**Background**
Builders of machine tools and loaders need a small AC servo motor for tool changers, part loaders and light axes. It runs from an amplifier in the cabinet, which fuses and brakes it, so no holding brake is wanted. The motor sits among coolant and chips. We are a maker of small motors and need 20,000 a year.

**Goals**
- 0.35 kW at 6000 rpm; 0.65 N m held at standstill; 2.5 N m peak for about a second.
- 200 N sideways at the middle of the free shaft and 50 N along it. Bearings last 15,000 hours at a mean 3000 rpm under the full side load.
- Shaft angle known at switch-on, in at least 50,000 steps a turn. Turns are counted with the mains off, from the cabinet's 6 V battery, at 20 µA at most.
- IP67 with both plugs mated.

**Constraints**
- Supply: three-phase, 200 V class, 20 A peak.
- Mounting: 60 mm square flange, 50 h7 pilot 3 mm high, four M5 screws on a 70 mm circle, put in from the motor's side.
- Shaft: plain, 9 h6, its tip 25 mm ahead of the mounting face, with an M3 centre thread.
- At most 100 mm behind the mounting face, 75 mm high from the flange's lower edge to the top of the sockets, and 1.2 kg.
- Both plugs come from above. The power plug takes four 1.2 mm pins on a 5 x 4.7 mm grid and has two M4 screws, 23 mm apart across the motor and 8 mm along it. Earth must make first and break last. The signal plug is a keyed ten-way bayonet for a 15 mm shell.
- Our presses free only one piece a stroke.

---

## What the shaft and the winding must carry

The side load acts 14 mm ahead of the mounting face. With bearing centres 7.0 and 57.2 mm behind it, the front bearing carries 200 x 71.2 / 50.2 = 284 N and the rear one 84 N. At the pilot the 9 mm shaft bends at 200 x 11 / 71.6 = 31 MPa, and 2.5 N m twists it at 17 MPa. The diameter is given, and C45 is ample: about 50 MPa with the fillet's notch, against some 250 in rotating bending.

Rated power needs 350 W / 628 rad/s = 0.56 N m at full speed. Lasting copper heat is therefore greatest at standstill, and current at peak torque; iron and seal losses at speed are still to be worked out.

## Choices that decide the length and the winding

| Question | Chosen | Rejected, and why |
|---|---|---|
| Angle sensor's bearings | Disc on the motor's own shaft | A self-contained encoder adds two bearings of 5 mm and a coupling of 6: 105.5 mm behind the face, over the 100 allowed |
| Sensing | Optical, 256 periods a turn | A one-period magnet would need 50,000-fold interpolation; the disc needs about 200-fold |
| Stator | Toothed star, coils slid on from outside, yoke over them | A one-piece core must be wound through its slot mouths. A 2 mm mouth would open a quarter of the 8.1 mm tooth pitch at the bore |
| Front bearing | 15 x 28 x 7 | 12 x 24 x 6 (about 2.9 kN) lasts some 5,900 h at 3000 rpm. 15 x 32 x 9 needs a boss of about 35.5 mm, and the winding leaves 32.5 |
| Housing | Aluminium | Body and flange weigh about 0.21 kg; in steel they add 0.4 kg and bring the motor to 1.4 |

From the front come flange and seal, front bearing, rotor in stator, rear bearing and encoder. The two sockets stand on top.

## Torque from a 30 mm rotor

Eight poles face twelve teeth across a 0.45 mm gap. At 2.5 N m the 28 mm of magnet works at about 63 kPa of shear, and at 0.65 N m at 16 kPa.

Each tooth has 41 turns of 0.5 mm wire, with four coils in series a phase. The torque constant is estimated at 0.22 N m/A, still to be tested:
- **Standstill:** 0.65 / 0.22 = 3 A. With 1.2 ohm a phase, that is 3 x 3² x 1.2 = 32 W of copper loss cold and nearly half as much again hot, at 15 A/mm². This is dense, so the winding is potted to the body in epoxy.
- **Peak:** 12 to 13 A as the teeth saturate, up to 18.4 A at the crest, against the amplifier's 20: 8% to spare, on an estimate. The copper then warms by 20 to 30 K a second, so the peak must stay short.
- **Full speed:** the back-voltage is 0.22 x 628 / √3 = 80 V between lines, which leaves room on a 200 V supply.

Cogging repeats every 15° (24 times a turn). The magnets lie in two rows staggered by half of that, 7.5°. The core's key stands 3.75° off a pole, so one sheet serves both rows, turned over for the second. A 0.2 mm stainless sleeve encloses the magnets, and two brass rings centre it and are drilled for balance.

The star's tooth tips are joined by 0.4 mm bridges. Its teeth enter the yoke's notches with 0.06 mm of play and are bonded, so no press fit loads the bridges. Only the yoke is shrunk into the body.

## Bearings, and a steady gap at the disc

The rear 608 is fixed, with its outer ring between a lip and a screwed keeper, and its inner ring between a shoulder and a circlip. Growth of the 50 mm bearing span then stays out of the encoder's gap. The front bearing slides under a wave washer of 42 N/mm x 0.7 mm = 30 N.

The front bearing, rated about 4.3 kN, lasts (4300/284)³ = 3,470 million turns: 19,000 h at 3000 rpm. The rear one sees an equivalent load of about 190 N and lasts longer. Both have C3 clearance, because the k5 journals and a warm shaft use up normal play.

## Angle, and turns without mains

The disc's hub is drawn onto a 1:10 cone, which leaves no radial play, and a dog on a flat clocks it. The disc is centred to 0.003 mm before its glue cures. At the 14.5 mm track radius that is 0.012°, about two steps, and a stored table corrects it. The controller makes 256 x 256 = 65,536 steps.

On battery the optics are off. Two magnetic latches follow a ring magnet on the hub, at an estimated 15 µA.

## Keeping coolant out

A lip seal runs on a 14.9 mm track at 4.7 m/s, with its sprung lip outward. O-rings seal the flange and the signal receptacle, a flat seal lies under the encoder cover, and the power socket is bonded down and backed by resin.

## Materials and processes at 20,000 a year

| Pieces | Material | Process and what it asks |
|---|---|---|
| Body, flange, encoder base | aluminium A380 | Die-cast with draft; fits turned |
| Star and yoke sheets | M270-35A, 0.35 mm | Stamped from two strips, as the press frees one piece a stroke |
| Rotor sheets | M400-50A, 0.5 mm | Stamped; bore and outline in one stroke, so they run true |
| Shaft | steel C45 | Turned, milled, hardened under the seal, ground |
| Balancing rings, threaded bushes | brass C360 | Turned; bushes from hexagon bar, nickel plated |
| Magnet sleeve | stainless steel 304 | Sawn tube |
| Disc hub | stainless steel 303 | Turned, milled |
| Keeper | steel S355 | Stamped, zinc plated |
| Bobbins, encoder cover, socket base | PBT-GF30 V0 | Moulded |
| Dust ring | PBT-GF30 | Moulded |
| Power insert | PA6 V0 | Moulded |
| Cranked and earth contacts | brass C260 | Bent wire, gilt |
| Three circuit boards | FR4 | Etched; encoder boards reflowed |
| Cover seal | NBR | Die-cut |

Bearings, magnets, lip seal, O-rings, code disc, emitter, signal receptacle, straight contacts and screws are bought.

## Sockets and wires

There are no loose power leads. The phase contacts plug into terminals on a ring-shaped board, which also joins the coils. The earth contact stands 1.2 mm higher than the others and ends in a lug on a bare, milled seat of the body. The plug's M4 screws go into brass pillars screwed into the body, so cable pull bypasses the plastic.

Six signal wires run from the receptacle to a latched plug on the main board, with a loop that lets the cover come off first.

## Assembly and service

1. Wind the bobbins, slide them onto the star, add yoke and connection board, and shrink the stator into the hot body.
2. Fit pillars and earth, measure the bond, fit the socket, test the winding and pot it under vacuum.
3. Fit the rear bearing and keeper. Draw in the balanced rotor with front bearing and flange, guided at both ends so that the magnets never touch the stator. Then fit the circlip, flange screws and lip seal.
4. Fit the encoder base, detector, disc, dust ring and main board; calibrate.
5. Plug in the harness and close the cover.

The encoder can be reached by four screws. The potted power socket cannot be renewed by itself.

## Check against the brief

- **0.35 kW, 0.65 and 2.5 N m:** rated current and voltage suffice by calculation. Peak current and winding temperature aren't shown; saturation and heat flow must be worked out, then torque and temperature tested.
- **Shaft loads:** met, 50 MPa against 250 in bending; along the shaft, 50 N and the washer's 30 N bear on the rear 608, which stands about 340 that way, a quarter of its static rating.
- **Bearing life:** fatigue life met by calculation, 19,000 h at 3000 rpm against 15,000; grease life when hot must be worked out. Constant 6000 rpm under full load gives only 9,600 h.
- **Steps a turn:** met, 65,536 against 50,000.
- **Battery current:** 15 µA estimated; to be tested.
- **IP67:** to be tested, with plugs mated.
- **Mounting, shaft and plugs:** met: flange 60, pilot 49.99 x 3, M5 on 70; shaft 8.995, tip at 25; pins 5 x 4.7, plug screws 23 x 8 mm.
- **Earth first:** met, by 1.2 mm.
- **Length behind the face:** met, 89.5 of 100 mm.
- **Height:** met, 67.9 of 75 mm.
- **Mass:** met, about 1.0 of 1.2 kg.

Weak spots still open: the only thermistor is on the main board, so a sudden winding overload is left to the amplifier's guard. The buyer must say whether that guard follows the winding's heat; if not, a thermistor must go into the winding. The plug's screws may enter the pillars by 6 mm at most; their length is to be asked too. A new detector layout must keep its pins and tracks over the well cast in the encoder base.

design.py (build123d, millimetres) builds the pieces and their assembly, and ends with product, the parts list, where each made piece names the folder of its shop programs. Its other words: bodies: what moves as one, the first standing still; joins: how the copies of a body hold; joints: a tree, each at 0 in the pose drawn; flexible: thin and springy; cables: drawn only; order: each copy with the way it comes from, and how far; show: about six seconds of the product at work; stands: false if it is held, hung or bolted down; mounted: what a wall, door or bench holds; in_place: wound, tied or threaded where it sits; yearly: how many are made in a year; spec: the ratings, loads, sizes and flows of such a product; drives: what moves each axis; tools: tool points with their payload. Part 1 of 2:

FILE: design.py
"""AC servo motor, 60 mm flange: 0.35 kW, 6000 rpm, 12 slots, 8 poles, with an optical absolute encoder.

The pieces on the motor's axis are modelled with z along it, pointing rearwards, and y up.
A station (names that end in _AT) is a distance behind the mounting face.
"""
from functools import cache
from math import atan2, cos, degrees, hypot, pi, radians, sin, sqrt, tan

from build123d import *


# ---- Frame ----
FRAME = 60
DRAFT = 0.5  # long walls and mouldings
DIE_DRAFT = 1.5  # outer walls of the short die castings
CORE_DRAFT = 3  # their pockets
LEAD = 0.3  # lead-in chamfers
SLIP = 0.03  # play of a pilot, taken off the male part
TIE_X, TIE_Y = 26.5, 16  # the M3 screws of flange and cover
CLEAR = {2: 2.4, 2.5: 2.9, 3: 3.4}  # clearance holes
PITCH = {2: 0.4, 2.5: 0.45, 3: 0.5, 4: 0.7}
VARNISH = 0.01  # insulating and bonding coat between two laminations

FLANGE_T, FLANGE_CLIP, FLANGE_BEVEL = 6, 3.7, 0.5
PILOT_D, PILOT_H, PILOT_EDGE = 49.99, 3, 0.5
RELIEF_W, RELIEF_DEEP = 0.8, 0.2
MOUNT_CIRCLE, MOUNT_D = 70, 5.5
POCKET_W, POCKET_DEEP = 7, 3.8
SEAL_D, SEAL_W, SEAL_AT = 25, 4, -2.3
FLANGE_LIP_D, FLANGE_LIP_T = 22, 1
FRONT_BOSS_D = 31.5  # as cast; it reaches into the nose of the potted winding
SPIGOT_D, SPIGOT_BORE, SPIGOT_END = 55.5, 51.2, 10.5
CORD = 1.5  # both O-rings, squeezed by a fifth
CORD_ROOM, GROOVE_W, GROOVE_AT = 1.2, 2, 7.2
HOLLOW_FLOOR, HOLLOW_R, HOLLOW_KNEE = 3, 21.5, 6  # the cored back of the flange
RIBS, RIB_T, RIB_TOP = 12, 3.5, 8

# ---- Bearings: bore, outside, width, outside of the inner ring ----
FRONT_BEARING = (15, 28, 7, 19.2)  # 6902, slides under the wave washer
REAR_BEARING = (8, 22, 7, 12.5)  # 608, fixed
FRONT_SEAT_D, REAR_SEAT_D = FRONT_BEARING[1] + 0.006, REAR_BEARING[1] + 0.006  # the middle of H6
KEEPER_NIP = 0.2  # the rear bearing stands proud, by 0.08 at its least width, so that the keeper always bears on it
WAVE_GAP, WAVE_FREE, WAVE_T, WAVE_OD, WAVE_ID, WAVES = 0.8, 1.5, 0.3, 27.6, 22, 3  # 42 N a mm, 30 N as fitted
FRONT_SEAT_AT = SEAL_AT + SEAL_W + FLANGE_LIP_T
FRONT_BEARING_AT = FRONT_SEAT_AT + WAVE_GAP

# ---- Body ----
BODY_L = 54.5
FLUTE_FROM, FLUTE_R, CORNER_R = 19.9, 5.2, 1.8
BODY_END = FLANGE_T + BODY_L
MOUTH_L, MOUTH_LEAD = 6.5, 0.8
ROOM_D, ROOM_DRAFT = 53.2, 1.3  # the cast room behind the stator
WALL_T = 4.5  # rear wall
REAR_BOSS_D, REAR_LIP_D, REAR_LIP_T, KEEPER_BOSS_D = 32, 19, 1.5, 6
COLLAR_D, COLLAR_H = 49.6, 3  # centres the cover outside and the encoder inside
TIE_DEEP, KEEPER_DEEP = 7, 5.5
WALL_AT = BODY_END - WALL_T
CLIP_AT = BODY_END + KEEPER_NIP
REAR_BEARING_AT = CLIP_AT - REAR_BEARING[2]
KEY_ANGLES, KEY_W, KEY_R, KEY_SET_BACK, KEYWAY_W, KEYWAY_R = (210, 270, 330), 3, 25.3, 0.6, 3.2, 25.2  # ribs that clock the stator and key its resin

# ---- Stator: a toothed star in a notched yoke, 41 turns a tooth ----
SLOTS, FIRST_TOOTH = 12, 105
SHEET, SHEETS = 0.35, 81  # stacked to height: a sheet more or less makes up for the strip's thickness
STATOR_D, YOKE_BORE, STATOR_BORE = 55, 50.4, 30.9
SHRINK_FIT = 0.05  # the hot body gives up 0.03 of it
NOTCH_D, STAR_PLAY = 51, 0.06  # the teeth slide into the yoke's notches and are bonded there, so that the bridges carry no load of a fit
TOOTH_W, SHOE_R, BRIDGE = 4, 16.4, 0.4
STACK_AT = 13.5
STACK_L = (SHEET + VARNISH) * SHEETS - VARNISH
STACK_END = STACK_AT + STACK_L
BOBBIN_T, BOBBIN_PLAY, STACK_PLAY = 0.8, 0.1, 0.4
BOBBIN_IN, BOBBIN_OUT = 16.5, 24.4  # along the tooth
CHEEK_GAP, CHEEK_PROUD = 0.15, 0.1
POST_W, POST_OUT, POST_L, POST_PROUD = 6.8, 25.65, 3, 0.7
STANDOFF_W, STANDOFF_H = 1.2, 0.8
PIN_D, PIN_WAIST, PIN_L, PIN_SUNK, PIN_R, PIN_SIDE = 1, 0.7, 5.2, 2.2, 24.6, 2.2
WIRE_D = 0.57  # 0.5 copper over its grade 2 enamel
COIL_IN, COIL_OUT = BOBBIN_IN + BOBBIN_T, BOBBIN_OUT - BOBBIN_T
BARREL_W = TOOTH_W + 2 * (BOBBIN_PLAY + BOBBIN_T)
BARREL_L = STACK_L + 2 * (STACK_PLAY + BOBBIN_T)
half_slot = lambda r: r * tan(pi / SLOTS) - CHEEK_GAP
coil_build = lambda r: half_slot(r) - BARREL_W / 2
CHEEK_END = BARREL_L / 2 + coil_build(COIL_OUT) + CHEEK_PROUD  # from the middle of the stack
POST_END = CHEEK_END + POST_PROUD
STACK_MID = STACK_AT + STACK_L / 2
RESIN_BORE, RESIN_SKIN, RESIN_AT = 34, 0.4, SPIGOT_END + 0.6  # the potting tool seats on the body's front face
NOSE_BORE = 32.5  # its step passes inside the bobbins' cheeks, and leaves room for the flange's boss
RING_BOARD_D, RING_BOARD_BORE, RING_BOARD_T = 52.1, 35, 1.6
RING_BOARD_AT = STACK_MID + POST_END + STANDOFF_H
PIN_HOLE = 1.2
TERMINAL_R, TERMINAL_W, TERMINAL_L, TERMINAL_FOOT, TERMINAL_LEG, TERMINAL_HOLE = 19.5, 2.6, 3.8, 1, 0.8, 1  # the phase contacts plug into these
LEAF_T, LEAF_GRIP = 0.25, 0.1  # their spring leaves

# ---- Rotor: two rows of loaf magnets, staggered against cogging, on a laminated core between two balancing rings ----
POLES, STAGGER = 8, 7.5
ROTOR_D, SLEEVE_T, SLEEVE_PLAY, GLUE_LINE = 30, 0.2, 0.08, 0.05  # the last two on the radius
CORE_SHEET, ROW_SHEETS, CORE_BORE = 0.5, 28, 16
MAGNET_T, MAGNET_EDGE, MAGNET_W, MAGNET_L, MAGNET_PLAY = 2.7, 1.5, 9.1, 14, 0.1
NIB_H, PUNCH_R = 0.6, 0.15
TAB_W, TAB_PLAY, TAB_FLOOR = 3, 0.06, 6.8  # the core's key, in its keyway
BALANCE_T, BALANCE_SPIGOT = 2, 1.2
CORE_FLAT = ROTOR_D / 2 - SLEEVE_T - SLEEVE_PLAY - MAGNET_T - GLUE_LINE
ROW_L = (CORE_SHEET + VARNISH) * ROW_SHEETS
ROTOR_AT, ROTOR_END = STACK_MID - ROW_L, STACK_MID + ROW_L - VARNISH
SLEEVE_L = ROTOR_END - ROTOR_AT + 2 * BALANCE_SPIGOT - LEAD

TIP_AT, END_D, END_EDGE, END_FILLET = -25, 9, 0.5, 1.2
CENTRE_D, CENTRE_DEEP = 4, 6
TRACK_D, TRACK_EDGE = 14.9, 0.8  # 15 h11 under the lip seal; the bearing passes over it
JOURNAL_FIT, CORE_FIT = 0.005, 0.03  # k5 journals, pressed core
SHOULDER_D, GUIDE_D, NECK_D, NECK_L = 18.6, 15.8, 12, 2
CLIP_D, CLIP_T, CLIP_GROOVE_W = 7.6, 0.8, 0.9  # DIN 471 8 x 0.8
STUB_D, STUB_TAPER, STUB_AT, STUB_END, STUB_THREAD = 6.8, 0.1, 63.5, 71.5, 6.5  # a 1:10 cone centres the disc's hub without play
FLAT_AT, FLAT_H = 62, 3.45  # clocks the hub to the magnets
stub_r = lambda station: (STUB_D - STUB_TAPER * (station - STUB_AT)) / 2

# ---- Keeper of the rear bearing ----
KEEPER_T, KEEPER_BORE, KEEPER_FLAT, KEEPER_CORNER, KEEPER_R = 2, 18.5, 13, 7.5, 14.6
KEEPER_ANGLES = (30, 150, 270)

# ---- Encoder ----
BASE_D, BASE_H, BASE_T, BASE_RIM_BORE, BASE_BORE = 45, 7.5, 3.7, 39, 12
BASE_SCREW_R, BASE_ANGLES, BASE_BOSS_D = 18.5, (90, 210, 330), 6.4
RING_SCREW_R, RING_ANGLES, RING_BOSS_D = 20, (0, 120, 180), 5
BASE_END = BODY_END + BASE_H
DOWEL_D, DOWEL_FIT, DOWEL_R, DOWEL_ANGLE, DOWEL_L, DOWEL_SUNK = 2.5, 0.02, 19.5, 60, 14, 2.5  # clocks base and dust ring on the body
EYE_ANGLE, TRACK_R = 270, 14.5  # where the light crosses the disc
DETECTOR_T, DETECTOR_IN, DETECTOR_OUT, DETECTOR_SPAN = 1, 8.6, 21.7, 52
DETECTOR_SCREW_R, DETECTOR_SCREW_SPAN = 11.8, 35
DETECTOR_DOWEL_R, DETECTOR_DOWEL_SPAN, DETECTOR_DOWEL_L, DETECTOR_DOWEL_HOLE = 15, 43, 6, 2.55
WELL_DEEP, WELL_IN, WELL_OUT, WELL_SPAN = 1.2, 17.2, 21.4, 49  # room under the detector board
WELL_CHORD, WELL_EYE_R = 13.1, 5.2  # it reaches in to this far from the axis, and further round the sensor
BOARD_HOLE = 2.2
LINK_R, LINK_ANGLE, LINK_PITCH, LINK_WAYS, LINK_PIN, LINK_HOLE, LINK_TAIL = 19, EYE_ANGLE + 31, 1.27, 8, 0.5, 0.65, 0.6
LINK_W, LINK_BASE_H, LINK_MATING, LINK_SOCKET_H = 3.2, 1.5, 3, 4.4
DISC_D, DISC_BORE, DISC_T, DISC_AT = 33, 10, 1, 71.3
DISC_PLAY = 0.16  # room to shift the disc until its tracks run true, before its glue is cured
TURN_MAGNET_D, TURN_MAGNET_T = 15, 1.2
HUB_FLANGE_D, HUB_FLANGE_T, HUB_AT, HUB_L, HUB_BORE_L = 16, 1.2, 62.3, 11.4, 9.6
DOG_L, DOG_PLAY = 1.7, 0.05
RING_D, RING_BORE, RING_H, SKIRT_H, SKIRT_PLAY = 47, 44, 7.3, 3, 0.2  # skirt and dowel guide the ring before the link's pins meet
ARM_W, ARM_T, EMITTER_BOSS_D, EMITTER_BOSS_H = 7, 2, 5.6, 2
EMITTER_D, EMITTER_L, EMITTER_PAD_R, EMITTER_PITCH, EMITTER_LEG = 3, 4.2, 19.8, 2.54, 0.5
MAIN_T, MAIN_BORE, EMITTER_WINDOW, EMITTER_HOLE = 1.2, 8, 6.2, 0.7
MAIN_AT = BASE_END + RING_H
HEADER_X, HEADER_Y, HEADER_WAYS, HEADER_PITCH = -12.5, -8, 6, 1.25  # JST GH, top entry
HEADER_SIZE, PLUG_SIZE, PLUG_SUNK = (10.75, 4.25, 4.05), (8.75, 2.9, 5.7), 2.6

# ---- Encoder cover ----
COVER_L, RIM_T, COVER_WALL, COVER_EDGE = 29, 4.6, 3, 0.6
SCREW_GROOVE = (23.4, 12.8, 3.8)  # across, up, radius
PAD_AT, PAD_H = 69.2, 29.5
REBATE_LIP, REBATE_DEEP, FLAT_SEAL_T, SEAL_PLAY = 0.8, 1.2, 1.5, 0.2
SCREW_LAND = (TIE_X - 1.8, TIE_Y - 1.8, 1.8)  # round each screw the rim bears on the body
RIB_FROM, RIB_LOW, RIB_CLEAR_D = 12.8, 19.5, 48.8  # ribs for the plate's screws
PILOT_HOLE, PILOT_DEEP = 2.3, 8.2
COVER_END = BODY_END + COVER_L

# ---- Signal receptacle, in one piece with its plate ----
SIGNAL_AT = 79.3
PLATE_L, PLATE_W, PLATE_T, PLATE_R = 20, 38.4, 2, 3
PLATE_HOLES, PLATE_HOLE = (13.6, 32), 3.2
PLATE_NOTCH = (1, 2.4)
SHELL_D, SHELL_BORE, SHELL_H, SHELL_FLOOR, BAYONET_DEEP, BAYONET_ANGLE = 15, 12.6, 8.4, 1, 0.6, 296
SHELL_FOOT_R = 0.5
SHELL_KEY_W, SHELL_KEY_DEEP, SHELL_KEY_TOP = 1.6, 1, 6.2  # the plug meets this key before the pins
TAIL_D, TAIL_L = 12, 3
PEG_Y, PEG_D, PEG_L = 10.5, 2, 1.5  # the receptacle fits the cover one way only
SIGNAL_ROW, SIGNAL_PITCH, SIGNAL_PIN_D, SIGNAL_FIT, SIGNAL_BARB, SIGNAL_PIN_TOP, SIGNAL_CUP = 2.1, 2.3, 0.8, 0.01, 0.12, 5.3, 1.2
SIGNAL_PINS = [(row * SIGNAL_ROW, (k - (n - 1) / 2) * SIGNAL_PITCH) for row, n in ((-1, 3), (0, 4), (1, 3)) for k in range(n)]

# ---- Power socket: four ways, U, V, W and earth; heights from its seat ----
SOCKET_AT, SEAT_H = 49.2, 29.2
PLINTH_L, PLINTH_W, PLINTH_H, PLINTH_R = 21, 34.6, 3.1, 4
BOSS_L, BOSS_W, BOSS_H, BOSS_R, BOSS_GAP, BOSS_BLEND = 16, 31.6, 8.3, 3, 16.5, 0.4
DECK_H, BULGE_R = 4.3, 6
BUSH_X, BUSH_Y, BUSH_D, BUSH_MARK = 4, 11.5, 5, 5.9
BUSHES = [(-BUSH_X, BUSH_Y), (BUSH_X, -BUSH_Y)]
BUSH_THREAD, BUSH_PLAY, BUSH_HEX, BUSH_HEX_H, BUSH_STUD = 6, 0.1, 5.5, 1.8, 5  # pillars, screwed into the body, take the plug's M4 screws
STUD_NECK_D, STUD_NECK_L = 3.1, 1.1
INSERT_L, INSERT_W, INSERT_H, INSERT_PLAY = 11.8, 12.8, 6, 0.1
LEDGE, LEDGE_T = 1.2, 1.2
WINDOW_L, WINDOW_W, WINDOW_R, WINDOW_DEEP, INSERT_SUNK = 9, 16, 2, 4.5, 0.7
WAY_PITCH, WAY_SIZE, WAY_KEY = (5, 4.7), (4.2, 3.9), 1.1
CONTACT_D, CONTACT_PLAY, CONTACT_BEND = 1.2, 0.1, 1.2
CONTACT_TOP, EARTH_TOP = 4.1, 5.3  # earth makes first and breaks last
CRANK_Z, CRANK_Y = -INSERT_SUNK - CONTACT_D / 2, 6.35  # the two front contacts turn under the insert
EARTH_SCREW, EARTH_SCREW_L, EARTH_SEAT_W, EARTH_SEAT_DEEP = (-WAY_PITCH[0] / 2, -BUSH_Y), 5, 6.4, 1.2  # a milled, bare seat under the near boss
LUG_T, LUG_REACH, LUG_BARREL, LUG_BARREL_L, LOCK_T = 0.6, 7.6, 2.2, 3.6, 0.4  # earth terminal and its washer
TERMINAL_H = SOCKET_AT + WAY_PITCH[0] / 2 - RING_BOARD_AT - RING_BOARD_T  # from the connection board to the contacts' tails

# ---- Signal wires of 0.08 mm2 ----
SIGNAL_WIRE_D, SIGNAL_BEND, LOOP_X = 0.7, 2.5, -2


def polar(r, angle):
    return (r * cos(radians(angle)), r * sin(radians(angle)))


def around(r, angles):
    return [polar(r, a) for a in angles]


def slope(length, angle):
    return length * tan(radians(angle))


def facing_front(z):
    """The plane across the axis at z, for features that grow toward -z."""
    return Plane((0, 0, z), x_dir=(1, 0, 0), z_dir=(0, 0, -1))


def half_section(*points):
    """A face through (radius, z) points, to revolve about z."""
    return Face(Wire.make_polygon([(r, 0, z) for r, z in points]))


def ring_section(r0, r1, z0, z1):
    return half_section((r0, z0), (r1, z0), (r1, z1), (r0, z1))


def sector(r0, r1, middle, span, corner):
    """Part of a ring, span degrees to each side of middle."""
    with BuildSketch() as part_ring:
        Circle(r1)
        Circle(r0, mode=Mode.SUBTRACT)
        Polygon((0, 0), *around(2 * r1, (middle - span, middle, middle + span)), align=None, mode=Mode.INTERSECT)
        fillet(part_ring.vertices(), corner)
    return part_ring.sketch


TIES = [(x, y) for x in (-TIE_X, TIE_X) for y in (-TIE_Y, TIE_Y)]
DETECTOR_SCREWS = around(DETECTOR_SCREW_R, (EYE_ANGLE - DETECTOR_SCREW_SPAN, EYE_ANGLE + DETECTOR_SCREW_SPAN))
DETECTOR_DOWELS = around(DETECTOR_DOWEL_R, (EYE_ANGLE - DETECTOR_DOWEL_SPAN, EYE_ANGLE + DETECTOR_DOWEL_SPAN))
DOWEL = polar(DOWEL_R, DOWEL_ANGLE)
TEETH = [FIRST_TOOTH + k * 360 / SLOTS for k in range(SLOTS)]
COIL_PINS = [polar(hypot(PIN_R, PIN_SIDE), a + side * degrees(atan2(PIN_SIDE, PIN_R))) for a in TEETH for side in (-1, 1)]
LINK_PLACE = Pos(*polar(LINK_R, LINK_ANGLE)) * Rot(0, 0, LINK_ANGLE)
LINK_PINS = [((row - 0.5) * LINK_PITCH, (k - (LINK_WAYS - 1) / 2) * LINK_PITCH) for k in range(LINK_WAYS) for row in (0, 1)]
LINK_HOLES = [tuple((LINK_PLACE * Pos(*p)).position)[:2] for p in LINK_PINS]
EMITTER_PADS = [(side * EMITTER_PITCH / 2, -EMITTER_PAD_R) for side in (-1, 1)]
WAY_U, WAY_EARTH, WAY_V, WAY_W = [(x * WAY_PITCH[0] / 2, y * WAY_PITCH[1] / 2) for x in (-1, 1) for y in (1, -1)]
TERMINALS = [(x, sqrt(TERMINAL_R ** 2 - x ** 2)) for x in (CRANK_Y, WAY_V[1], WAY_W[1])]  # U, V, W
CRANK = Vector(WAY_V[0], CRANK_Y) - Vector(WAY_U)


# ======== Housing ========

def flange_outline(size=FRAME):
    with BuildSketch() as outline:
        Rectangle(size, size)
        chamfer(outline.vertices(), FLANGE_CLIP)
    return outline.sketch


def screw_pockets():
    """The four pockets of the flange's screws, open to its sides."""
    with BuildSketch() as pockets:
        with GridLocations(2 * TIE_X + POCKET_W, 2 * TIE_Y, 2, 2):
            SlotCenterToCenter(POCKET_W, POCKET_W)
    return pockets.sketch


@cache
def flange_hollow():
    """The room that is cored out of the flange's back, between its ribs."""
    inner, outer = FRONT_BOSS_D / 2, SPIGOT_BORE / 2
    with BuildPart() as hollow:
        revolve(half_section((inner - slope(1, CORE_DRAFT), SPIGOT_END + 1), (inner + slope(SPIGOT_END - HOLLOW_FLOOR, CORE_DRAFT), HOLLOW_FLOOR), (HOLLOW_R, HOLLOW_FLOOR),
                             (outer - slope(SPIGOT_END - HOLLOW_KNEE, CORE_DRAFT), HOLLOW_KNEE), (outer + slope(1, CORE_DRAFT), SPIGOT_END + 1)), Axis.Z)
        fillet([e for e in hollow.edges().filter_by(GeomType.CIRCLE) if e.center().Z < RIB_TOP], 1.2)
        with BuildSketch(Plane.XY.offset(HOLLOW_FLOOR - 1)):
            with PolarLocations((inner + outer) / 2, RIBS, 180 / RIBS):
                Rectangle(outer - inner + 4, RIB_T + 2 * slope(RIB_TOP - HOLLOW_FLOOR + 1, CORE_DRAFT))
        extrude(amount=RIB_TOP - HOLLOW_FLOOR + 1, taper=CORE_DRAFT, mode=Mode.SUBTRACT)
    return hollow.part


@cache
def make_flange():
    pilot, spigot, seat, seal = PILOT_D / 2, (SPIGOT_D - SLIP) / 2, FRONT_SEAT_D / 2, SEAL_D / 2
    with BuildPart() as flange:
        extrude(facing_front(FLANGE_T) * flange_outline(), FLANGE_T, taper=DIE_DRAFT)
        chamfer(flange.edges().group_by(Axis.Z)[0], FLANGE_BEVEL)
        revolve(half_section((0, -PILOT_H), (pilot - PILOT_EDGE, -PILOT_H), (pilot, PILOT_EDGE - PILOT_H), (pilot, 0), (spigot, FLANGE_T),
                             (spigot, SPIGOT_END - LEAD), (spigot - LEAD, SPIGOT_END), (0, SPIGOT_END)), Axis.Z)
        revolve(ring_section(pilot - RELIEF_DEEP, pilot + 1, -RELIEF_W, 0), Axis.Z, mode=Mode.SUBTRACT)
        revolve(ring_section(SPIGOT_D / 2 - CORD_ROOM, spigot + 1, GROOVE_AT, GROOVE_AT + GROOVE_W), Axis.Z, mode=Mode.SUBTRACT)
        add(flange_hollow(), mode=Mode.SUBTRACT)
        # seal bore, lip and bearing seat
        revolve(half_section((0, -PILOT_H), (seal + PILOT_EDGE, -PILOT_H), (seal, PILOT_EDGE - PILOT_H), (seal, SEAL_AT + SEAL_W), (FLANGE_LIP_D / 2, SEAL_AT + SEAL_W),
                             (FLANGE_LIP_D / 2, FRONT_SEAT_AT), (seat, FRONT_SEAT_AT), (seat, SPIGOT_END - LEAD), (seat + LEAD, SPIGOT_END), (0, SPIGOT_END)), Axis.Z, mode=Mode.SUBTRACT)
        extrude(screw_pockets(), POCKET_DEEP, taper=CORE_DRAFT, mode=Mode.SUBTRACT)
        with Locations(*TIES):
            Hole(CLEAR[3] / 2)
        with PolarLocations(MOUNT_CIRCLE / 2, 4, 45):
            Hole(MOUNT_D / 2)
    return flange.part


def fluted_outline(station, groove=None, inset=0):
    """The section of body and cover at a station; groove: (across, up, radius) of a notch at each screw; inset: so far inside the skin."""
    less = slope(station - FLANGE_T, DRAFT) + inset
    with BuildSketch() as outline:
        Rectangle(FRAME - 2 * less, FRAME - 2 * less)
        with GridLocations(2 * FLUTE_FROM + FRAME, 2 * FLUTE_FROM + FRAME, 2, 2):
            RectangleRounded(FRAME + 2 * less, FRAME + 2 * less, FLUTE_R + less, mode=Mode.SUBTRACT)
        if groove:
            with GridLocations(2 * groove[0] + FRAME, 2 * groove[1] + FRAME, 2, 2):
                more = slope(station - BODY_END, DRAFT) + inset
                RectangleRounded(FRAME + 2 * more, FRAME + 2 * more, groove[2] + more, mode=Mode.SUBTRACT)
        edges = outline.edges()
        ways = lambda v: [e.tangent_at(end) for e in edges for end in (0, 1) if (e.position_at(end) - Vector(v)).length < 1e-4]
        fillet([v for v in outline.vertices() if abs(ways(v)[0].dot(ways(v)[1])) < 0.99], max(CORNER_R - less, CORNER_R / 2))
    return outline.sketch


@cache
def body_room():
    """The cast room inside the body, with the bearing boss and the keeper's lugs on its floor, and the stator's keys on its wall."""
    floor, boss_top, shoulder = WALL_AT - FLANGE_T, REAR_BEARING_AT - REAR_LIP_T - FLANGE_T, STACK_END - FLANGE_T
    r = lambda z: ROOM_D / 2 - slope(z - shoulder, ROOM_DRAFT)
    with BuildPart() as room:
        revolve(half_section((0, -1), (r(-1), -1), (r(floor), floor), (0, floor)), Axis.Z)
        fillet(room.edges().group_by(Axis.Z)[-1], 1)
        with BuildSketch(facing_front(floor)):
            Circle(REAR_BOSS_D / 2 + slope(floor - boss_top, CORE_DRAFT))
            with Locations(*[(x, -y) for x, y in around(KEEPER_R, KEEPER_ANGLES)]):
                Circle(KEEPER_BOSS_D / 2 + slope(floor - boss_top, CORE_DRAFT))
        extrude(amount=floor - boss_top, taper=CORE_DRAFT, mode=Mode.SUBTRACT)
        fillet(room.edges().group_by(Axis.Z)[-1].filter_by(lambda e: e.length < pi * REAR_BOSS_D), 0.8)
        with BuildSketch(facing_front(floor)):
            with Locations(*[Rot(0, 0, -a) * Pos(KEY_R, 0) for a in KEY_ANGLES]):
                Rectangle(KEY_W, KEY_W, align=(Align.MIN, Align.CENTER))
        extrude(amount=floor - shoulder - KEY_SET_BACK, taper=ROOM_DRAFT, mode=Mode.SUBTRACT)
    return room.part


BODY_TOP = Plane((0, SEAT_H, SOCKET_AT - FLANGE_T), x_dir=(0, 0, 1), z_dir=(0, 1, 0))  # the socket's seat


@cache
def make_body():
    """Its origin lies in its front face."""
    mouth, bore, seat = SPIGOT_D / 2, STATOR_D / 2, REAR_SEAT_D / 2
    shoulder, bearing, top = STACK_END - FLANGE_T, REAR_BEARING_AT - FLANGE_T, BODY_L + COLLAR_H
    with BuildPart() as body:
        extrude(fluted_outline(FLANGE_T), BODY_L, taper=DRAFT)
        revolve(half_section((BASE_D / 2, BODY_L), (COLLAR_D / 2, BODY_L), (COLLAR_D / 2, top - LEAD), (COLLAR_D / 2 - LEAD, top),
                             (BASE_D / 2 + LEAD, top), (BASE_D / 2, top - LEAD)), Axis.Z)
        add(body_room(), mode=Mode.SUBTRACT)
        # mouth for the flange's spigot, and the stator's bore
        revolve(half_section((0, 0), (mouth + slope(MOUTH_LEAD, 30), 0), (mouth, MOUTH_LEAD), (mouth, MOUTH_L), (bore, MOUTH_L + 1), (bore, shoulder), (0, shoulder)), Axis.Z, mode=Mode.SUBTRACT)
        # rear bearing seat with its lip
        revolve(half_section((0, shoulder), (REAR_LIP_D / 2, shoulder), (REAR_LIP_D / 2, bearing), (seat, bearing), (seat, BODY_L - LEAD), (seat + LEAD, BODY_L), (0, BODY_L)), Axis.Z, mode=Mode.SUBTRACT)
        # seat and window of the power socket, the earth lug's seat, and the threads for both
        with BuildSketch(BODY_TOP):
            with Locations((PLINTH_R, 0)):
                RectangleRounded(PLINTH_L + 2 * PLINTH_R + 0.4, PLINTH_W + 0.4, PLINTH_R + 0.2)
        extrude(amount=1, mode=Mode.SUBTRACT)
        with BuildSketch(BODY_TOP):
            RectangleRounded(WINDOW_L, WINDOW_W, WINDOW_R)
        extrude(amount=-WINDOW_DEEP, mode=Mode.SUBTRACT)
        with BuildSketch(BODY_TOP):
            with Locations((EARTH_SCREW[0], EARTH_SCREW[1] + EARTH_SEAT_W / 2)):
                SlotCenterToCenter(EARTH_SEAT_W, EARTH_SEAT_W, rotation=90)
        extrude(amount=-EARTH_SEAT_DEEP, mode=Mode.SUBTRACT)
        with Locations(BODY_TOP):
            with Locations(*BUSHES):
                Hole(2, TIE_DEEP)
            with Locations(EARTH_SCREW):
                Hole(1.5, TIE_DEEP)
        for face in (facing_front(0), Plane.XY.offset(BODY_L)):
            with Locations(face):
                with Locations(*TIES):
                    Hole(1.5, TIE_DEEP)
        with Locations(Plane.XY.offset(BODY_L)):
            with Locations(*around(KEEPER_R, KEEPER_ANGLES)):
                Hole(1.25, KEEPER_DEEP)
            with Locations(*around(BASE_SCREW_R, BASE_ANGLES)):
                Hole(1.25, WALL_T + 1)
            with Locations(DOWEL):
                Hole((DOWEL_D - DOWEL_FIT) / 2, DOWEL_SUNK)
    return body.part


COVER_TOP = Plane((0, PAD_H, SIGNAL_AT - BODY_END), x_dir=(0, 0, 1), z_dir=(0, 1, 0))  # the pad under the signal plate


@cache
def cover_skin():
    """The encoder cover as one solid: rim, grooved cup and the pad on top."""
    pad_from = PAD_AT - BODY_END
    with BuildPart() as skin:
        extrude(fluted_outline(BODY_END, SCREW_GROOVE), COVER_L, taper=DRAFT)
        fillet(skin.edges().group_by(Axis.Z)[-1], COVER_EDGE)
        extrude(fluted_outline(BODY_END), RIM_T, taper=DRAFT)
        with BuildPart():
            with BuildSketch(Plane.XY.offset(pad_from)):
                with Locations((0, PAD_H)):
                    Rectangle(2 * (FLUTE_FROM - slope(PAD_AT - FLANGE_T, DRAFT)), 2 * COVER_WALL)
            extrude(amount=COVER_L - pad_from, taper=DRAFT)
            split(bisect_by=COVER_TOP, keep=Keep.BOTTOM)
    return skin.part


@cache
def cover_room():
    """The room in the cover, with the rebate for its seal and two ribs for the plate's screws."""
    rib_from = PAD_AT - BODY_END
    with BuildPart() as room:
        extrude(fluted_outline(BODY_END, SCREW_GROOVE, COVER_WALL), COVER_L - COVER_WALL, taper=DRAFT)
        extrude(fluted_outline(BODY_END, SCREW_LAND, REBATE_LIP), REBATE_DEEP)
        with BuildSketch(facing_front(COVER_L)):
            with Locations(*[(side * (RIB_FROM + 6), -RIB_LOW - 6) for side in (-1, 1)]):
                Rectangle(12, 12)
            Circle(RIB_CLEAR_D / 2, mode=Mode.SUBTRACT)
        extrude(amount=COVER_L - rib_from, taper=DRAFT, mode=Mode.SUBTRACT)
    return room.part


@cache
def cover_top_holes():
    """What goes into the cover from above: window, O-ring seat, the peg's hole, pilot holes, and a pocket that thins each rib."""
    with BuildPart() as holes:
        with BuildSketch(-COVER_TOP):
            Circle(TAIL_D / 2 + 0.1)
        extrude(amount=COVER_WALL + 1, taper=DRAFT)
        with BuildSketch(-COVER_TOP):
            Circle(TAIL_D / 2 + GROOVE_W)
        extrude(amount=CORD_ROOM)
        with BuildSketch(-COVER_TOP):
            with Locations((0, -PEG_Y)):
                Circle(PEG_D / 2 + 0.15)
        extrude(amount=PEG_L + LEAD)
        with BuildSketch(-COVER_TOP):
            with GridLocations(*PLATE_HOLES, 2, 2):
                Circle(PILOT_HOLE / 2)
        extrude(amount=PILOT_DEEP, taper=DRAFT)
        with BuildSketch(-COVER_TOP):
            with GridLocations(0, PLATE_HOLES[1], 1, 2):
                SlotOverall(PLATE_HOLES[0] - 2.5 * PILOT_HOLE, PILOT_HOLE)
        extrude(amount=PILOT_DEEP - 1.5, taper=DRAFT)
    return holes.part


@cache
def make_encoder_cover():
    """Its origin lies in the face of its rim."""
    with BuildPart() as cover:
        add(cover_skin())
        add(cover_room(), mode=Mode.SUBTRACT)
        add(cover_top_holes(), mode=Mode.SUBTRACT)
        with BuildSketch(facing_front(RIM_T)):
            with Locations(*TIES):
                Circle(CLEAR[3] / 2)
        extrude(amount=RIM_T, taper=DRAFT, mode=Mode.SUBTRACT)
    return cover.part


def make_cover_seal():
    with BuildPart() as seal:
        extrude(fluted_outline(BODY_END, SCREW_LAND, REBATE_LIP + SEAL_PLAY), FLAT_SEAL_T)
        Hole((COLLAR_D + SEAL_PLAY) / 2)
    return seal.part


def make_keeper():
    with BuildPart() as keeper:
        with BuildSketch() as outline:
            Polygon(*around(2 * KEEPER_FLAT, KEEPER_ANGLES), align=None)
            fillet(outline.vertices(), KEEPER_CORNER)
        extrude(amount=KEEPER_T)
        Hole(KEEPER_BORE / 2)
        with Locations(*around(KEEPER_R, KEEPER_ANGLES)):
            Hole(CLEAR[2.5] / 2)
    return keeper.part


# ======== Stator ========

def slot_corners():
    """The slot that follows the tooth on +x, out to beyond the teeth's tips."""
    far, half = NOTCH_D / 2 + 1, TOOTH_W / 2
    next_tooth = lambda x, y: polar(hypot(x, y), 360 / SLOTS + degrees(atan2(y, x)))
    return [polar(STATOR_BORE / 2 + BRIDGE, 180 / SLOTS), (SHOE_R, half), (far, half), next_tooth(far, -half), next_tooth(SHOE_R, -half)]


def make_star_lamination():
    with BuildPart() as star:
        with BuildSketch():
            Circle((NOTCH_D - STAR_PLAY) / 2)
            Circle(STATOR_BORE / 2, mode=Mode.SUBTRACT)
            with PolarLocations(0, SLOTS):
                Polygon(*slot_corners(), align=None, mode=Mode.SUBTRACT)
        extrude(amount=SHEET)
    return star.part


def make_yoke_lamination():
    with BuildPart() as yoke:
        with BuildSketch():
            Circle((STATOR_D + SHRINK_FIT) / 2)
            with BuildSketch(mode=Mode.SUBTRACT):
                with PolarLocations(NOTCH_D / 2, SLOTS):
                    Rectangle(TOOTH_W, TOOTH_W + STAR_PLAY)
                Circle(NOTCH_D / 2, mode=Mode.INTERSECT)
                Circle(YOKE_BORE / 2)
        extrude(amount=SHEET)
    return yoke.part


@cache
def bobbin_skin():
    """A bobbin without its holes: the tooth runs along +x, and z = 0 is the middle of the stack."""
    with BuildPart() as skin:
        with BuildSketch(Plane.YZ.offset(COIL_IN - 0.1)):
            RectangleRounded(BARREL_W, BARREL_L, BOBBIN_T)
        extrude(amount=COIL_OUT - COIL_IN + 0.2)
        for way in (1, -1):  # drafted to both sides of the parting
            flat = Plane((0, 0, 0), x_dir=(1, 0, 0), z_dir=(0, -way, 0))
            for r, end in ((BOBBIN_IN, CHEEK_END - 1), (COIL_OUT, CHEEK_END)):  # the two cheeks
                with BuildSketch(flat):
                    with Locations((r + BOBBIN_T / 2, 0)):
                        Rectangle(BOBBIN_T, 2 * end)
                extrude(amount=half_slot(r), taper=DRAFT)
            with BuildSketch(flat):  # the post for the two pins
                with Locations(((COIL_OUT + POST_OUT) / 2, way * (POST_END - POST_L / 2))):
                    Rectangle(POST_OUT - COIL_OUT, POST_L)
            extrude(amount=POST_W / 2, taper=DRAFT)
        with Locations((PIN_R, 0, POST_END - 0.1)):  # the board stands on this
            Box(STANDOFF_W, STANDOFF_W, STANDOFF_H + 0.1, align=(Align.CENTER, Align.CENTER, Align.MIN))
    return skin.part


def bobbin_window():
    with BuildPart() as window:
        with BuildSketch(Plane.YZ.offset(BOBBIN_IN)):
            grow = slope(BOBBIN_OUT - BOBBIN_IN, DRAFT)
            Rectangle(TOOTH_W + 2 * (BOBBIN_PLAY + grow), STACK_L + 2 * (STACK_PLAY + grow))
        extrude(amount=BOBBIN_OUT - BOBBIN_IN, taper=DRAFT)
    return window.part


def make_coil_pin():
    """The bobbin is moulded round its waist."""
    r = PIN_D / 2
    with BuildPart() as pin:
        revolve(half_section((0, 0), (r, 0), (r, 0.5), (PIN_WAIST / 2, 0.7), (PIN_WAIST / 2, 1.3), (r, 1.5), (r, PIN_L - 0.15), (r - 0.15, PIN_L), (0, PIN_L)), Axis.Z)
    return pin.part


def bobbin_pins():
    return [Pos(PIN_R, y, POST_END - PIN_SUNK) * make_coil_pin() for y in (-PIN_SIDE, PIN_SIDE)]


def make_bobbin():
    pins = bobbin_pins()
    with BuildPart() as bobbin:
        add(bobbin_skin())
        add([bobbin_window(), *pins], mode=Mode.SUBTRACT)
    return bobbin.part


@cache
def coil_envelope():
    """The winding grows toward the yoke, as the slot does."""
    with BuildPart() as envelope:
        for r in (COIL_IN, COIL_OUT):
            with BuildSketch(Plane.YZ.offset(r)):
                RectangleRounded(BARREL_W + 2 * coil_build(r), BARREL_L + 2 * coil_build(r), BOBBIN_T + coil_build(r))
        loft()
    return envelope.part


def make_coil():
    """Ordered layers of wire, drawn as one solid"""
    tail_r, wrap_z = COIL_OUT - WIRE_D, POST_END + WIRE_D / 2 + 0.05
    with BuildPart() as coil:
        add(coil_envelope())
        with BuildSketch(Plane.YZ.offset(COIL_IN)):
            RectangleRounded(BARREL_W, BARREL_L, BOBBIN_T)
        extrude(amount=COIL_OUT - COIL_IN, mode=Mode.SUBTRACT)
        for y in (-PIN_SIDE, PIN_SIDE):  # both ends rise over the post and wrap their pins
            with Locations((tail_r, y, CHEEK_END - 1)):
                Cylinder(WIRE_D / 2, wrap_z - CHEEK_END + 1 + WIRE_D / 2, align=(Align.CENTER, Align.CENTER, Align.MIN))
            with BuildSketch(Plane.XY.offset(wrap_z - WIRE_D / 2)):
                with Locations(((tail_r + PIN_R) / 2, y)):
                    Rectangle(PIN_R - tail_r, 0.8 * WIRE_D)
                with Locations((PIN_R, y)):
                    Circle(PIN_D / 2 + WIRE_D)
                    Circle(PIN_D / 2, mode=Mode.SUBTRACT)
            extrude(amount=WIRE_D)
    return coil.part


def keyways():
    """The notches in the connection board for the body's keys."""
    with BuildSketch() as notches:
        with Locations(*[Rot(0, 0, a) * Pos(KEYWAY_R, 0) for a in KEY_ANGLES]):
            RectangleRounded(KEYWAY_W, KEYWAY_W, 0.4, align=(Align.MIN, Align.CENTER))
    return notches.sketch


def connection_board_outline():
    notches = keyways()
    with BuildSketch() as outline:
        Circle(RING_BOARD_D / 2)
        Circle(RING_BOARD_BORE / 2, mode=Mode.SUBTRACT)
        add(notches, mode=Mode.SUBTRACT)
    return outline.sketch


def make_encapsulation():
    """Poured in the body, round a mandrel that centres the bore: it covers every live joint, keys the stator, and fills the window up to the socket.
    z = 0 is the middle of the stack. What runs on into the hollows under the socket is left out"""
    board, tips = RING_BOARD_AT - STACK_MID, POST_END - PIN_SUNK + PIN_L
    seat = Plane((0, SEAT_H, SOCKET_AT - STACK_MID), x_dir=(0, 0, 1), z_dir=(0, 1, 0))
    room = Pos(0, 0, FLANGE_T - STACK_MID) * body_room()
    in_socket = [seat * piece for piece in (make_power_insert(), *placed_contacts(), EARTH_LUG * make_earth_lug())]
    with BuildPart() as filled:
        add(coil_envelope())
        for r, end in ((BOBBIN_IN, CHEEK_END - 1), (COIL_OUT, CHEEK_END)):
            with Locations((r + BOBBIN_T / 2, 0)):
                Box(BOBBIN_T, 2 * half_slot(r), 2 * end)
        with Locations((BOBBIN_OUT, 0)):
            Box(2, TOOTH_W, STACK_L, align=(Align.MIN, Align.CENTER, Align.CENTER))
        with Locations((COIL_OUT - 1.5 * WIRE_D, 0, POST_END - POST_L)):  # post and wire ends as one block
            Box(POST_OUT - COIL_OUT + 1.6 * WIRE_D, POST_W, POST_L + STANDOFF_H, align=(Align.MIN, Align.CENTER, Align.MIN))
        with Locations((PIN_R, -PIN_SIDE, board), (PIN_R, PIN_SIDE, board)):
            Cylinder(PIN_HOLE / 2, tips - board, align=(Align.CENTER, Align.CENTER, Align.MIN))
    with BuildPart() as resin:
        nose, cap, stack, wall = -CHEEK_END - RESIN_SKIN, RESIN_AT - STACK_MID, STACK_L / 2, WALL_AT - STACK_MID
        bore, yoke, mouth = STATOR_BORE / 2 + 0.1, YOKE_BORE / 2, SPIGOT_D / 2
        revolve(ring_section(bore, mouth, stack, wall + 1), Axis.Z)
        add(room, mode=Mode.INTERSECT)
        revolve(half_section((NOSE_BORE / 2, nose), (yoke, nose), (yoke, cap), (mouth, cap), (mouth, -stack - 1), (STATOR_D / 2, -stack), (yoke, -stack), (yoke, stack),
                             (RESIN_BORE / 2, stack), (RESIN_BORE / 2, -stack), (bore, -stack), (bore, cap), (NOSE_BORE / 2, cap)), Axis.Z)
        with BuildSketch(seat):
            RectangleRounded(WINDOW_L, WINDOW_W, WINDOW_R)
        extrude(amount=-WINDOW_DEEP)
        revolve(ring_section(RING_BOARD_BORE / 2, RING_BOARD_D / 2, board, board + RING_BOARD_T), Axis.Z, mode=Mode.SUBTRACT)
        with PolarLocations(0, SLOTS, FIRST_TOOTH):
            add(filled.part, mode=Mode.SUBTRACT)
        for piece in in_socket:
            add(piece, mode=Mode.SUBTRACT)
        with Locations(*[(x, y, board + RING_BOARD_T) for x, y in TERMINALS]):  # each terminal as one block
            Cylinder(TERMINAL_LEG / 2, RING_BOARD_T + LEAD, align=(Align.CENTER, Align.CENTER, Align.MAX), mode=Mode.SUBTRACT)
            with Locations((0, -TERMINAL_FOOT)):
                Box(TERMINAL_W, TERMINAL_L, TERMINAL_H + TERMINAL_W / 2, align=(Align.CENTER, Align.MIN, Align.MIN), mode=Mode.SUBTRACT)
        with Locations(seat):  # round the tips of the bushes' studs and of the earth screw, which are tight before it is poured
            with Locations(*BUSHES):
                Hole(2, BUSH_STUD + LEAD)
            with Locations(EARTH_SCREW):
                Hole(1.5, EARTH_SCREW_L + EARTH_SEAT_DEEP - LOCK_T)
        with Locations(*[(x, y, wall) for x, y in around(BASE_SCREW_R, BASE_ANGLES)]):  # the tool's plugs keep these threads clear
            Hole(1.25, 2 * LEAD)
    return resin.part


def make_connection_board():
    with BuildPart() as board:
        extrude(connection_board_outline(), RING_BOARD_T)
        with Locations(*COIL_PINS):
            Hole(PIN_HOLE / 2)
        with Locations(*TERMINALS):
            Hole(TERMINAL_HOLE / 2)
    return board.part


def make_phase_terminal():
    """A stamped side-entry receptacle, flared toward +y; z = 0 is the back of the connection board. Its two leaves are drawn free, closer than the pin is thick."""
    back, side, throat = -TERMINAL_FOOT, TERMINAL_W / 2, CONTACT_D / 2 - LEAF_GRIP + LEAF_T
    mouth = back + TERMINAL_L
    with BuildPart() as terminal:
        with BuildSketch(Plane.XY.offset(2 * LEAF_T)):
            Polygon((0, back), (side, back), (side, 0), (throat, mouth - 1), (side, mouth), (side - LEAF_T, mouth), (throat - LEAF_T, mouth - 1), (side - LEAF_T, 0),
                    (side - LEAF_T, back + LEAF_T), (0, back + LEAF_T), align=None)
            mirror(about=Plane.YZ)
        extrude(amount=TERMINAL_H + side - 2 * LEAF_T)
        with Locations((0, back)):  # back and foot
            Box(TERMINAL_W, LEAF_T, 2 * LEAF_T, align=(Align.CENTER, Align.MIN, Align.MIN))
            Box(TERMINAL_W, 2 * TERMINAL_FOOT, LEAF_T, align=(Align.CENTER, Align.MIN, Align.MIN))
        Cylinder(TERMINAL_LEG / 2, RING_BOARD_T + LEAD, align=(Align.CENTER, Align.CENTER, Align.MAX))
    return terminal.part


# ======== Rotor ========

def shaft_profile():
    """(radius, station) along the shaft's outside, from the tip."""
    end, track, front, rear = (END_D - 0.005) / 2, TRACK_D / 2, (FRONT_BEARING[0] + JOURNAL_FIT) / 2, (REAR_BEARING[0] + JOURNAL_FIT) / 2
    shoulder, seat, guide, neck = SHOULDER_D / 2, (CORE_BORE + CORE_FIT) / 2, GUIDE_D / 2, NECK_D / 2
    bearing_end, seat_at, seat_end, neck_at = FRONT_BEARING_AT + FRONT_BEARING[2], ROTOR_AT - BALANCE_T, ROTOR_END + BALANCE_T, REAR_BEARING_AT - NECK_L
    return [(end - END_EDGE, TIP_AT), (end, TIP_AT + END_EDGE), (end, -PILOT_H), (track - TRACK_EDGE, -PILOT_H), (track, TRACK_EDGE - PILOT_H),
            (track, FRONT_SEAT_AT), (front, FRONT_BEARING_AT), (front, bearing_end), (shoulder, bearing_end), (shoulder, seat_at),
            (seat, seat_at), (seat, seat_end), (guide, seat_end + 1), (guide, neck_at - LEAD), (guide - LEAD, neck_at), (neck, neck_at), (neck, REAR_BEARING_AT),
            (rear, REAR_BEARING_AT), (rear, STUB_AT - LEAD), (rear - LEAD, STUB_AT), (stub_r(STUB_AT), STUB_AT), (stub_r(STUB_END - LEAD), STUB_END - LEAD), (stub_r(STUB_END) - LEAD, STUB_END)]

def make_shaft():
    """Its origin lies in the mounting face."""
    with BuildPart() as shaft:
        revolve(half_section((0, TIP_AT), *shaft_profile(), (0, STUB_END)), Axis.Z)
        fillet([e for e in shaft.edges().filter_by(GeomType.CIRCLE) if abs(e.center().Z + PILOT_H) < 0.01 and e.radius < END_D / 2], END_FILLET)
        revolve(ring_section(CLIP_D / 2, NECK_D / 2, CLIP_AT + CLIP_T - CLIP_GROOVE_W, CLIP_AT + CLIP_T), Axis.Z, mode=Mode.SUBTRACT)
        with BuildSketch(Plane((0, TAB_FLOOR, 0), x_dir=(0, 0, 1), z_dir=(0, 1, 0))):  # the core's keyway, open to the back
            with Locations(((ROTOR_AT + REAR_BEARING_AT) / 2, 0)):
                SlotCenterToCenter(REAR_BEARING_AT - ROTOR_AT, TAB_W)
        extrude(amount=TAB_W, mode=Mode.SUBTRACT)
        with Locations((0, FLAT_H, FLAT_AT)):
            Box(NECK_D, 1, STUB_END - FLAT_AT, align=(Align.CENTER, Align.MIN, Align.MIN), mode=Mode.SUBTRACT)
        with Locations(facing_front(TIP_AT)):
            CounterSinkHole(1.5, CENTRE_D / 2, CENTRE_DEEP, 60)
        with Locations((0, 0, STUB_END)):
            CounterSinkHole(1.5, CENTRE_D / 2, STUB_THREAD, 60)
    return shaft.part


def make_rotor_lamination():
    """Nibs place the magnets. The key stands half the stagger off a pole, so the second row is the first turned over."""
    with BuildPart() as sheet:
        with BuildSketch() as outline:
            Circle(CORE_FLAT / cos(pi / POLES) + NIB_H)
            with PolarLocations(CORE_FLAT, POLES, 90 + STAGGER / 2):
                Rectangle(MAGNET_T, MAGNET_W + MAGNET_PLAY, align=(Align.MIN, Align.CENTER), mode=Mode.SUBTRACT)
            Circle(CORE_BORE / 2, mode=Mode.SUBTRACT)
            with Locations((0, TAB_FLOOR + 0.2)):
                Rectangle(TAB_W - TAB_PLAY, TAB_W, align=(Align.CENTER, Align.MIN))
            fillet(outline.vertices().filter_by(lambda v: abs(v.Y) > 1e-3), PUNCH_R)
        extrude(amount=CORE_SHEET)
    return sheet.part


def make_balancing_ring():
    """Closes the sleeve and centres it; z = 0 lies on the core. The balancing machine drills its outer face, differently on each rotor"""
    bore, spigot, lip = CORE_BORE / 2, ROTOR_D / 2 - SLEEVE_T - GLUE_LINE, ROTOR_D / 2
    with BuildPart() as ring:
        revolve(half_section((bore + LEAD, 0), (spigot - LEAD, 0), (spigot, LEAD), (spigot, BALANCE_SPIGOT), (lip, BALANCE_SPIGOT), (lip, BALANCE_T),
                             (bore + LEAD, BALANCE_T), (bore, BALANCE_T - LEAD), (bore, LEAD)), Axis.Z)
    return ring.part


def make_magnet():
    with BuildPart() as magnet:
        with BuildSketch():
            with BuildLine():
                Polyline((MAGNET_EDGE, MAGNET_W / 2), (0, MAGNET_W / 2), (0, -MAGNET_W / 2), (MAGNET_EDGE, -MAGNET_W / 2))
                ThreePointArc((MAGNET_EDGE, -MAGNET_W / 2), (MAGNET_T, 0), (MAGNET_EDGE, MAGNET_W / 2))
            make_face()
        extrude(amount=MAGNET_L, dir=(0, 0, 1))
        chamfer(magnet.edges().filter_by(GeomType.CIRCLE), LEAD)  # lead-in for the sleeve
    return magnet.part


def make_magnet_sleeve():
    with BuildPart() as sleeve:
        revolve(ring_section(ROTOR_D / 2 - SLEEVE_T, ROTOR_D / 2, 0, SLEEVE_L), Axis.Z)
    return sleeve.part


# ======== Encoder ========

@cache
def base_hollow():
    """The room in the front of the encoder base, for the keeper, between the screw bosses."""
    with BuildPart() as hollow:
        with BuildSketch(Plane.XY.offset(-1)) as outline:
            Circle(BASE_RIM_BORE / 2)
            with Locations(*around(BASE_SCREW_R, BASE_ANGLES)):
                Circle(BASE_BOSS_D / 2, mode=Mode.SUBTRACT)
            with Locations(*around(RING_SCREW_R, RING_ANGLES), DOWEL):
                Circle(RING_BOSS_D / 2, mode=Mode.SUBTRACT)
            fillet(outline.vertices().filter_by(lambda v: abs(hypot(v.X, v.Y) - BASE_RIM_BORE / 2) < 0.01), 1.5)
        extrude(amount=BASE_H - BASE_T + 1)
        draft(hollow.faces().filter_by(GeomType.CYLINDER), Plane.XY.offset(-1), CORE_DRAFT)
        fillet(hollow.edges().group_by(Axis.Z)[-1], 0.8)
    return hollow.part


def base_well():
    """Room for the pins, vias and tracks under the detector board, which bears only round its screws and dowels and along its rim."""
    arc = sector(WELL_IN, WELL_OUT, -EYE_ANGLE, WELL_SPAN, 1.5)
    with BuildPart() as well:
        with BuildSketch(facing_front(BASE_H + 1)) as outline:
            add(arc)
            with Locations((0, WELL_CHORD)):
                Rectangle(2 * sqrt(WELL_IN ** 2 - WELL_CHORD ** 2), WELL_IN - WELL_CHORD, align=(Align.CENTER, Align.MIN))
            with Locations(polar(TRACK_R, -EYE_ANGLE)):
                Circle(WELL_EYE_R)
            fillet(outline.vertices().filter_by(lambda v: abs(v.Y - WELL_CHORD) < 0.01), 1)
        extrude(amount=WELL_DEEP + 1, taper=CORE_DRAFT)
    return well.part


def make_encoder_base():
    r = (BASE_D - SLIP) / 2
    with BuildPart() as base:
        revolve(half_section((BASE_BORE / 2, 0), (r - LEAD, 0), (r, LEAD), (r, BASE_H - LEAD), (r - LEAD, BASE_H), (BASE_BORE / 2, BASE_H)), Axis.Z)
        add(base_hollow(), mode=Mode.SUBTRACT)
        add(base_well(), mode=Mode.SUBTRACT)
        with Locations(*around(BASE_SCREW_R, BASE_ANGLES)):
            Hole(CLEAR[2.5] / 2)
        with Locations(*around(RING_SCREW_R, RING_ANGLES), *DETECTOR_SCREWS):
            Hole(1)
        with Locations(DOWEL):
            Hole(DOWEL_D / 2 + 0.05)
        with Locations(*DETECTOR_DOWELS):
            Hole((DOWEL_D - DOWEL_FIT) / 2)
    return base.part


def make_disc_hub():
    """Its screw draws it onto the shaft's cone; a dog at its front end lies on the shaft's flat."""
    r, seat = (DISC_BORE - DISC_PLAY) / 2, DISC_AT - HUB_AT
    with BuildPart() as hub:
        revolve(half_section((stub_r(HUB_AT), 0), (r - LEAD, 0), (r, LEAD), (r, seat - HUB_FLANGE_T), (HUB_FLANGE_D / 2, seat - HUB_FLANGE_T), (HUB_FLANGE_D / 2, seat),
                             (r, seat), (r, HUB_L - LEAD), (r - LEAD, HUB_L), (CLEAR[3] / 2, HUB_L), (CLEAR[3] / 2, HUB_BORE_L), (stub_r(HUB_AT + HUB_BORE_L), HUB_BORE_L)), Axis.Z)
        with Locations((0, FLAT_H + DOG_PLAY)):
            Box(HUB_FLANGE_D, HUB_FLANGE_D, DOG_L, align=(Align.CENTER, Align.MAX, Align.MIN), mode=Mode.SUBTRACT)
    return hub.part


def make_turn_magnet():
    """Magnetised across its diameter: two latches on the main board count the turns by it."""
    with BuildPart() as magnet:
        revolve(ring_section(DISC_BORE / 2, TURN_MAGNET_D / 2, 0, TURN_MAGNET_T), Axis.Z)
    return magnet.part


def make_code_disc():
    """Three vernier tracks of 256, 255 and 240 chrome bars, drawn as plain bands"""
    with BuildPart() as disc:
        revolve(ring_section(DISC_BORE / 2, DISC_D / 2, 0, DISC_T), Axis.Z)
        for r in (TRACK_R - 1, TRACK_R, TRACK_R + 1):
            revolve(ring_section(r - 0.3, r + 0.3, 0, 0.05), Axis.Z, mode=Mode.SUBTRACT)
    return disc.part


def make_dust_ring():
    """Closes the room round the disc, carries the main board, and holds the emitter over the tracks."""
    outer, inner, skirt = RING_D / 2, RING_BORE / 2, (BASE_D + SKIRT_PLAY) / 2
    eye = polar(TRACK_R, EYE_ANGLE)
    with BuildPart() as ring:
        revolve(half_section((skirt + 0.2, -SKIRT_H), (outer, -SKIRT_H), (outer, 0), (outer - slope(RING_H, DRAFT), RING_H), (inner - slope(RING_H, 2 * DRAFT), RING_H),
                             (inner, 0), (skirt, 0), (skirt + slope(SKIRT_H, 2 * DRAFT), 0.4 - SKIRT_H)), Axis.Z)
        with BuildSketch(facing_front(RING_H)):
            with Locations(*[(x, -y) for x, y in around(RING_SCREW_R, RING_ANGLES)]):
                Circle(RING_BOSS_D / 2)
            with Locations(polar((DOWEL_R + RING_SCREW_R) / 2, -DOWEL_ANGLE)):
                SlotCenterToCenter(RING_SCREW_R - DOWEL_R, RING_BOSS_D, rotation=-DOWEL_ANGLE)
        extrude(amount=RING_H, taper=DRAFT)
        with BuildSketch(Plane.XY.offset(RING_H - ARM_T)):
            with Locations(eye):
                Circle(ARM_W / 2)
                Rectangle(ARM_W, inner - TRACK_R + 0.3, align=(Align.CENTER, Align.MAX))
            with Locations((0, -EMITTER_PAD_R)):  # room for the ends of the emitter's legs
                SlotCenterToCenter(EMITTER_PITCH, 1.8, mode=Mode.SUBTRACT)
        extrude(amount=ARM_T)
        with BuildSketch(Plane.XY.offset(RING_H)):
            with Locations(eye):
                Circle(EMITTER_BOSS_D / 2)
        extrude(amount=EMITTER_BOSS_H)
        with Locations(eye):
            Hole((EMITTER_D + SKIRT_PLAY) / 2)
        with BuildSketch():
            with Locations(*around(RING_SCREW_R, RING_ANGLES)):
                Circle(CLEAR[2] / 2)
            with Locations(DOWEL):
                Circle((DOWEL_D + SKIRT_PLAY) / 2)
        extrude(amount=RING_H, taper=DRAFT, mode=Mode.SUBTRACT)
        with Locations(DOWEL):
            Cone((DOWEL_D + SKIRT_PLAY) / 2 + 0.5, DOWEL_D / 2, 0.6, align=(Align.CENTER, Align.CENTER, Align.MIN), mode=Mode.SUBTRACT)
    return ring.part


def make_emitter():
    """A 3 mm diode that shines toward -z from its flange at z = 0; its legs are formed over to the board on -y."""
    reach, foot = EMITTER_PAD_R - TRACK_R, -EMITTER_BOSS_H - 0.6
    with BuildPart() as emitter:
        Cylinder(EMITTER_D / 2, EMITTER_L, align=(Align.CENTER, Align.CENTER, Align.MAX))
        fillet(emitter.edges().group_by(Axis.Z)[0], 1.3)
        Cylinder(1.9, 1, align=(Align.CENTER, Align.CENTER, Align.MIN))
        for x, _ in EMITTER_PADS:
            with BuildLine() as leg:
                FilletPolyline((x, 0, 0.5), (x, 0, 3), (x, -reach, 3), (x, -reach, foot), radius=1)
            with BuildSketch(Plane((x, 0, 0.5))):
                Circle(EMITTER_LEG / 2)
            sweep(path=leg.wire())
    return emitter.part


def detector_board_outline():
    return sector(DETECTOR_IN, DETECTOR_OUT, EYE_ANGLE, DETECTOR_SPAN, 1)


def make_detector_board():
    with BuildPart() as board:
        extrude(detector_board_outline(), DETECTOR_T, dir=(0, 0, 1))
        with Locations(*DETECTOR_SCREWS):
            Hole(BOARD_HOLE / 2)
        with Locations(*DETECTOR_DOWELS):
            Hole(DETECTOR_DOWEL_HOLE / 2)
        with Locations(*LINK_HOLES):
            Hole(LINK_HOLE / 2)
    return board.part


def main_board_outline():
    with BuildSketch() as outline:
        Circle(RING_D / 2)
        Circle(MAIN_BORE / 2, mode=Mode.SUBTRACT)
        with Locations(polar(TRACK_R, EYE_ANGLE)):
            Circle(EMITTER_WINDOW / 2, mode=Mode.SUBTRACT)
    return outline.sketch


def make_main_board():
    with BuildPart() as board:
        extrude(main_board_outline(), MAIN_T)
        with Locations(*around(RING_SCREW_R, RING_ANGLES)):
            Hole(BOARD_HOLE / 2)
        with Locations(*LINK_HOLES):
            Hole(LINK_HOLE / 2)
        with Locations(*EMITTER_PADS):
            Hole(EMITTER_HOLE / 2)
    return board.part


def make_link_header():
    """A 2 x 8 pin header, 1.27 pitch; z = 0 is the top of the detector board."""
    with BuildPart() as header:
        Box(LINK_W, LINK_WAYS * LINK_PITCH, LINK_BASE_H, align=(Align.CENTER, Align.CENTER, Align.MIN))
        with BuildSketch(Plane.XY.offset(-DETECTOR_T - LINK_TAIL)):
            with Locations(*LINK_PINS):
                Circle(LINK_PIN / 2)
        extrude(amount=DETECTOR_T + LINK_TAIL + LINK_BASE_H + LINK_MATING)
    return header.part


def make_link_socket():
    """Its mate, which lifts off with the main board; z = 0 is that board's underside."""
    with BuildPart() as socket:
        Box(LINK_W, LINK_WAYS * LINK_PITCH + 0.4, LINK_SOCKET_H, align=(Align.CENTER, Align.CENTER, Align.MAX))
        with BuildSketch():
            with Locations(*LINK_PINS):
                Circle(LINK_PIN / 2)
        extrude(amount=MAIN_T + LINK_TAIL)
        with Locations(facing_front(-LINK_SOCKET_H)):
            with Locations(*LINK_PINS):
                CounterSinkHole(LINK_PIN / 2, LINK_PIN / 2 + LEAD, LINK_MATING + LEAD, 70)
    return socket.part


def plug_outline(play=0):
    with BuildSketch() as outline:
        Rectangle(PLUG_SIZE[0] + play, PLUG_SIZE[1] + play)
        with Locations((0, PLUG_SIZE[1] / 2)):  # key
            Rectangle(3 + play, 0.6 + play)
    return outline.sketch


def make_header():
    with BuildPart() as header:
        Box(*HEADER_SIZE, align=(Align.CENTER, Align.CENTER, Align.MIN))
        extrude(Plane.XY.offset(HEADER_SIZE[2] - PLUG_SUNK) * plug_outline(), PLUG_SUNK, mode=Mode.SUBTRACT)
    return header.part
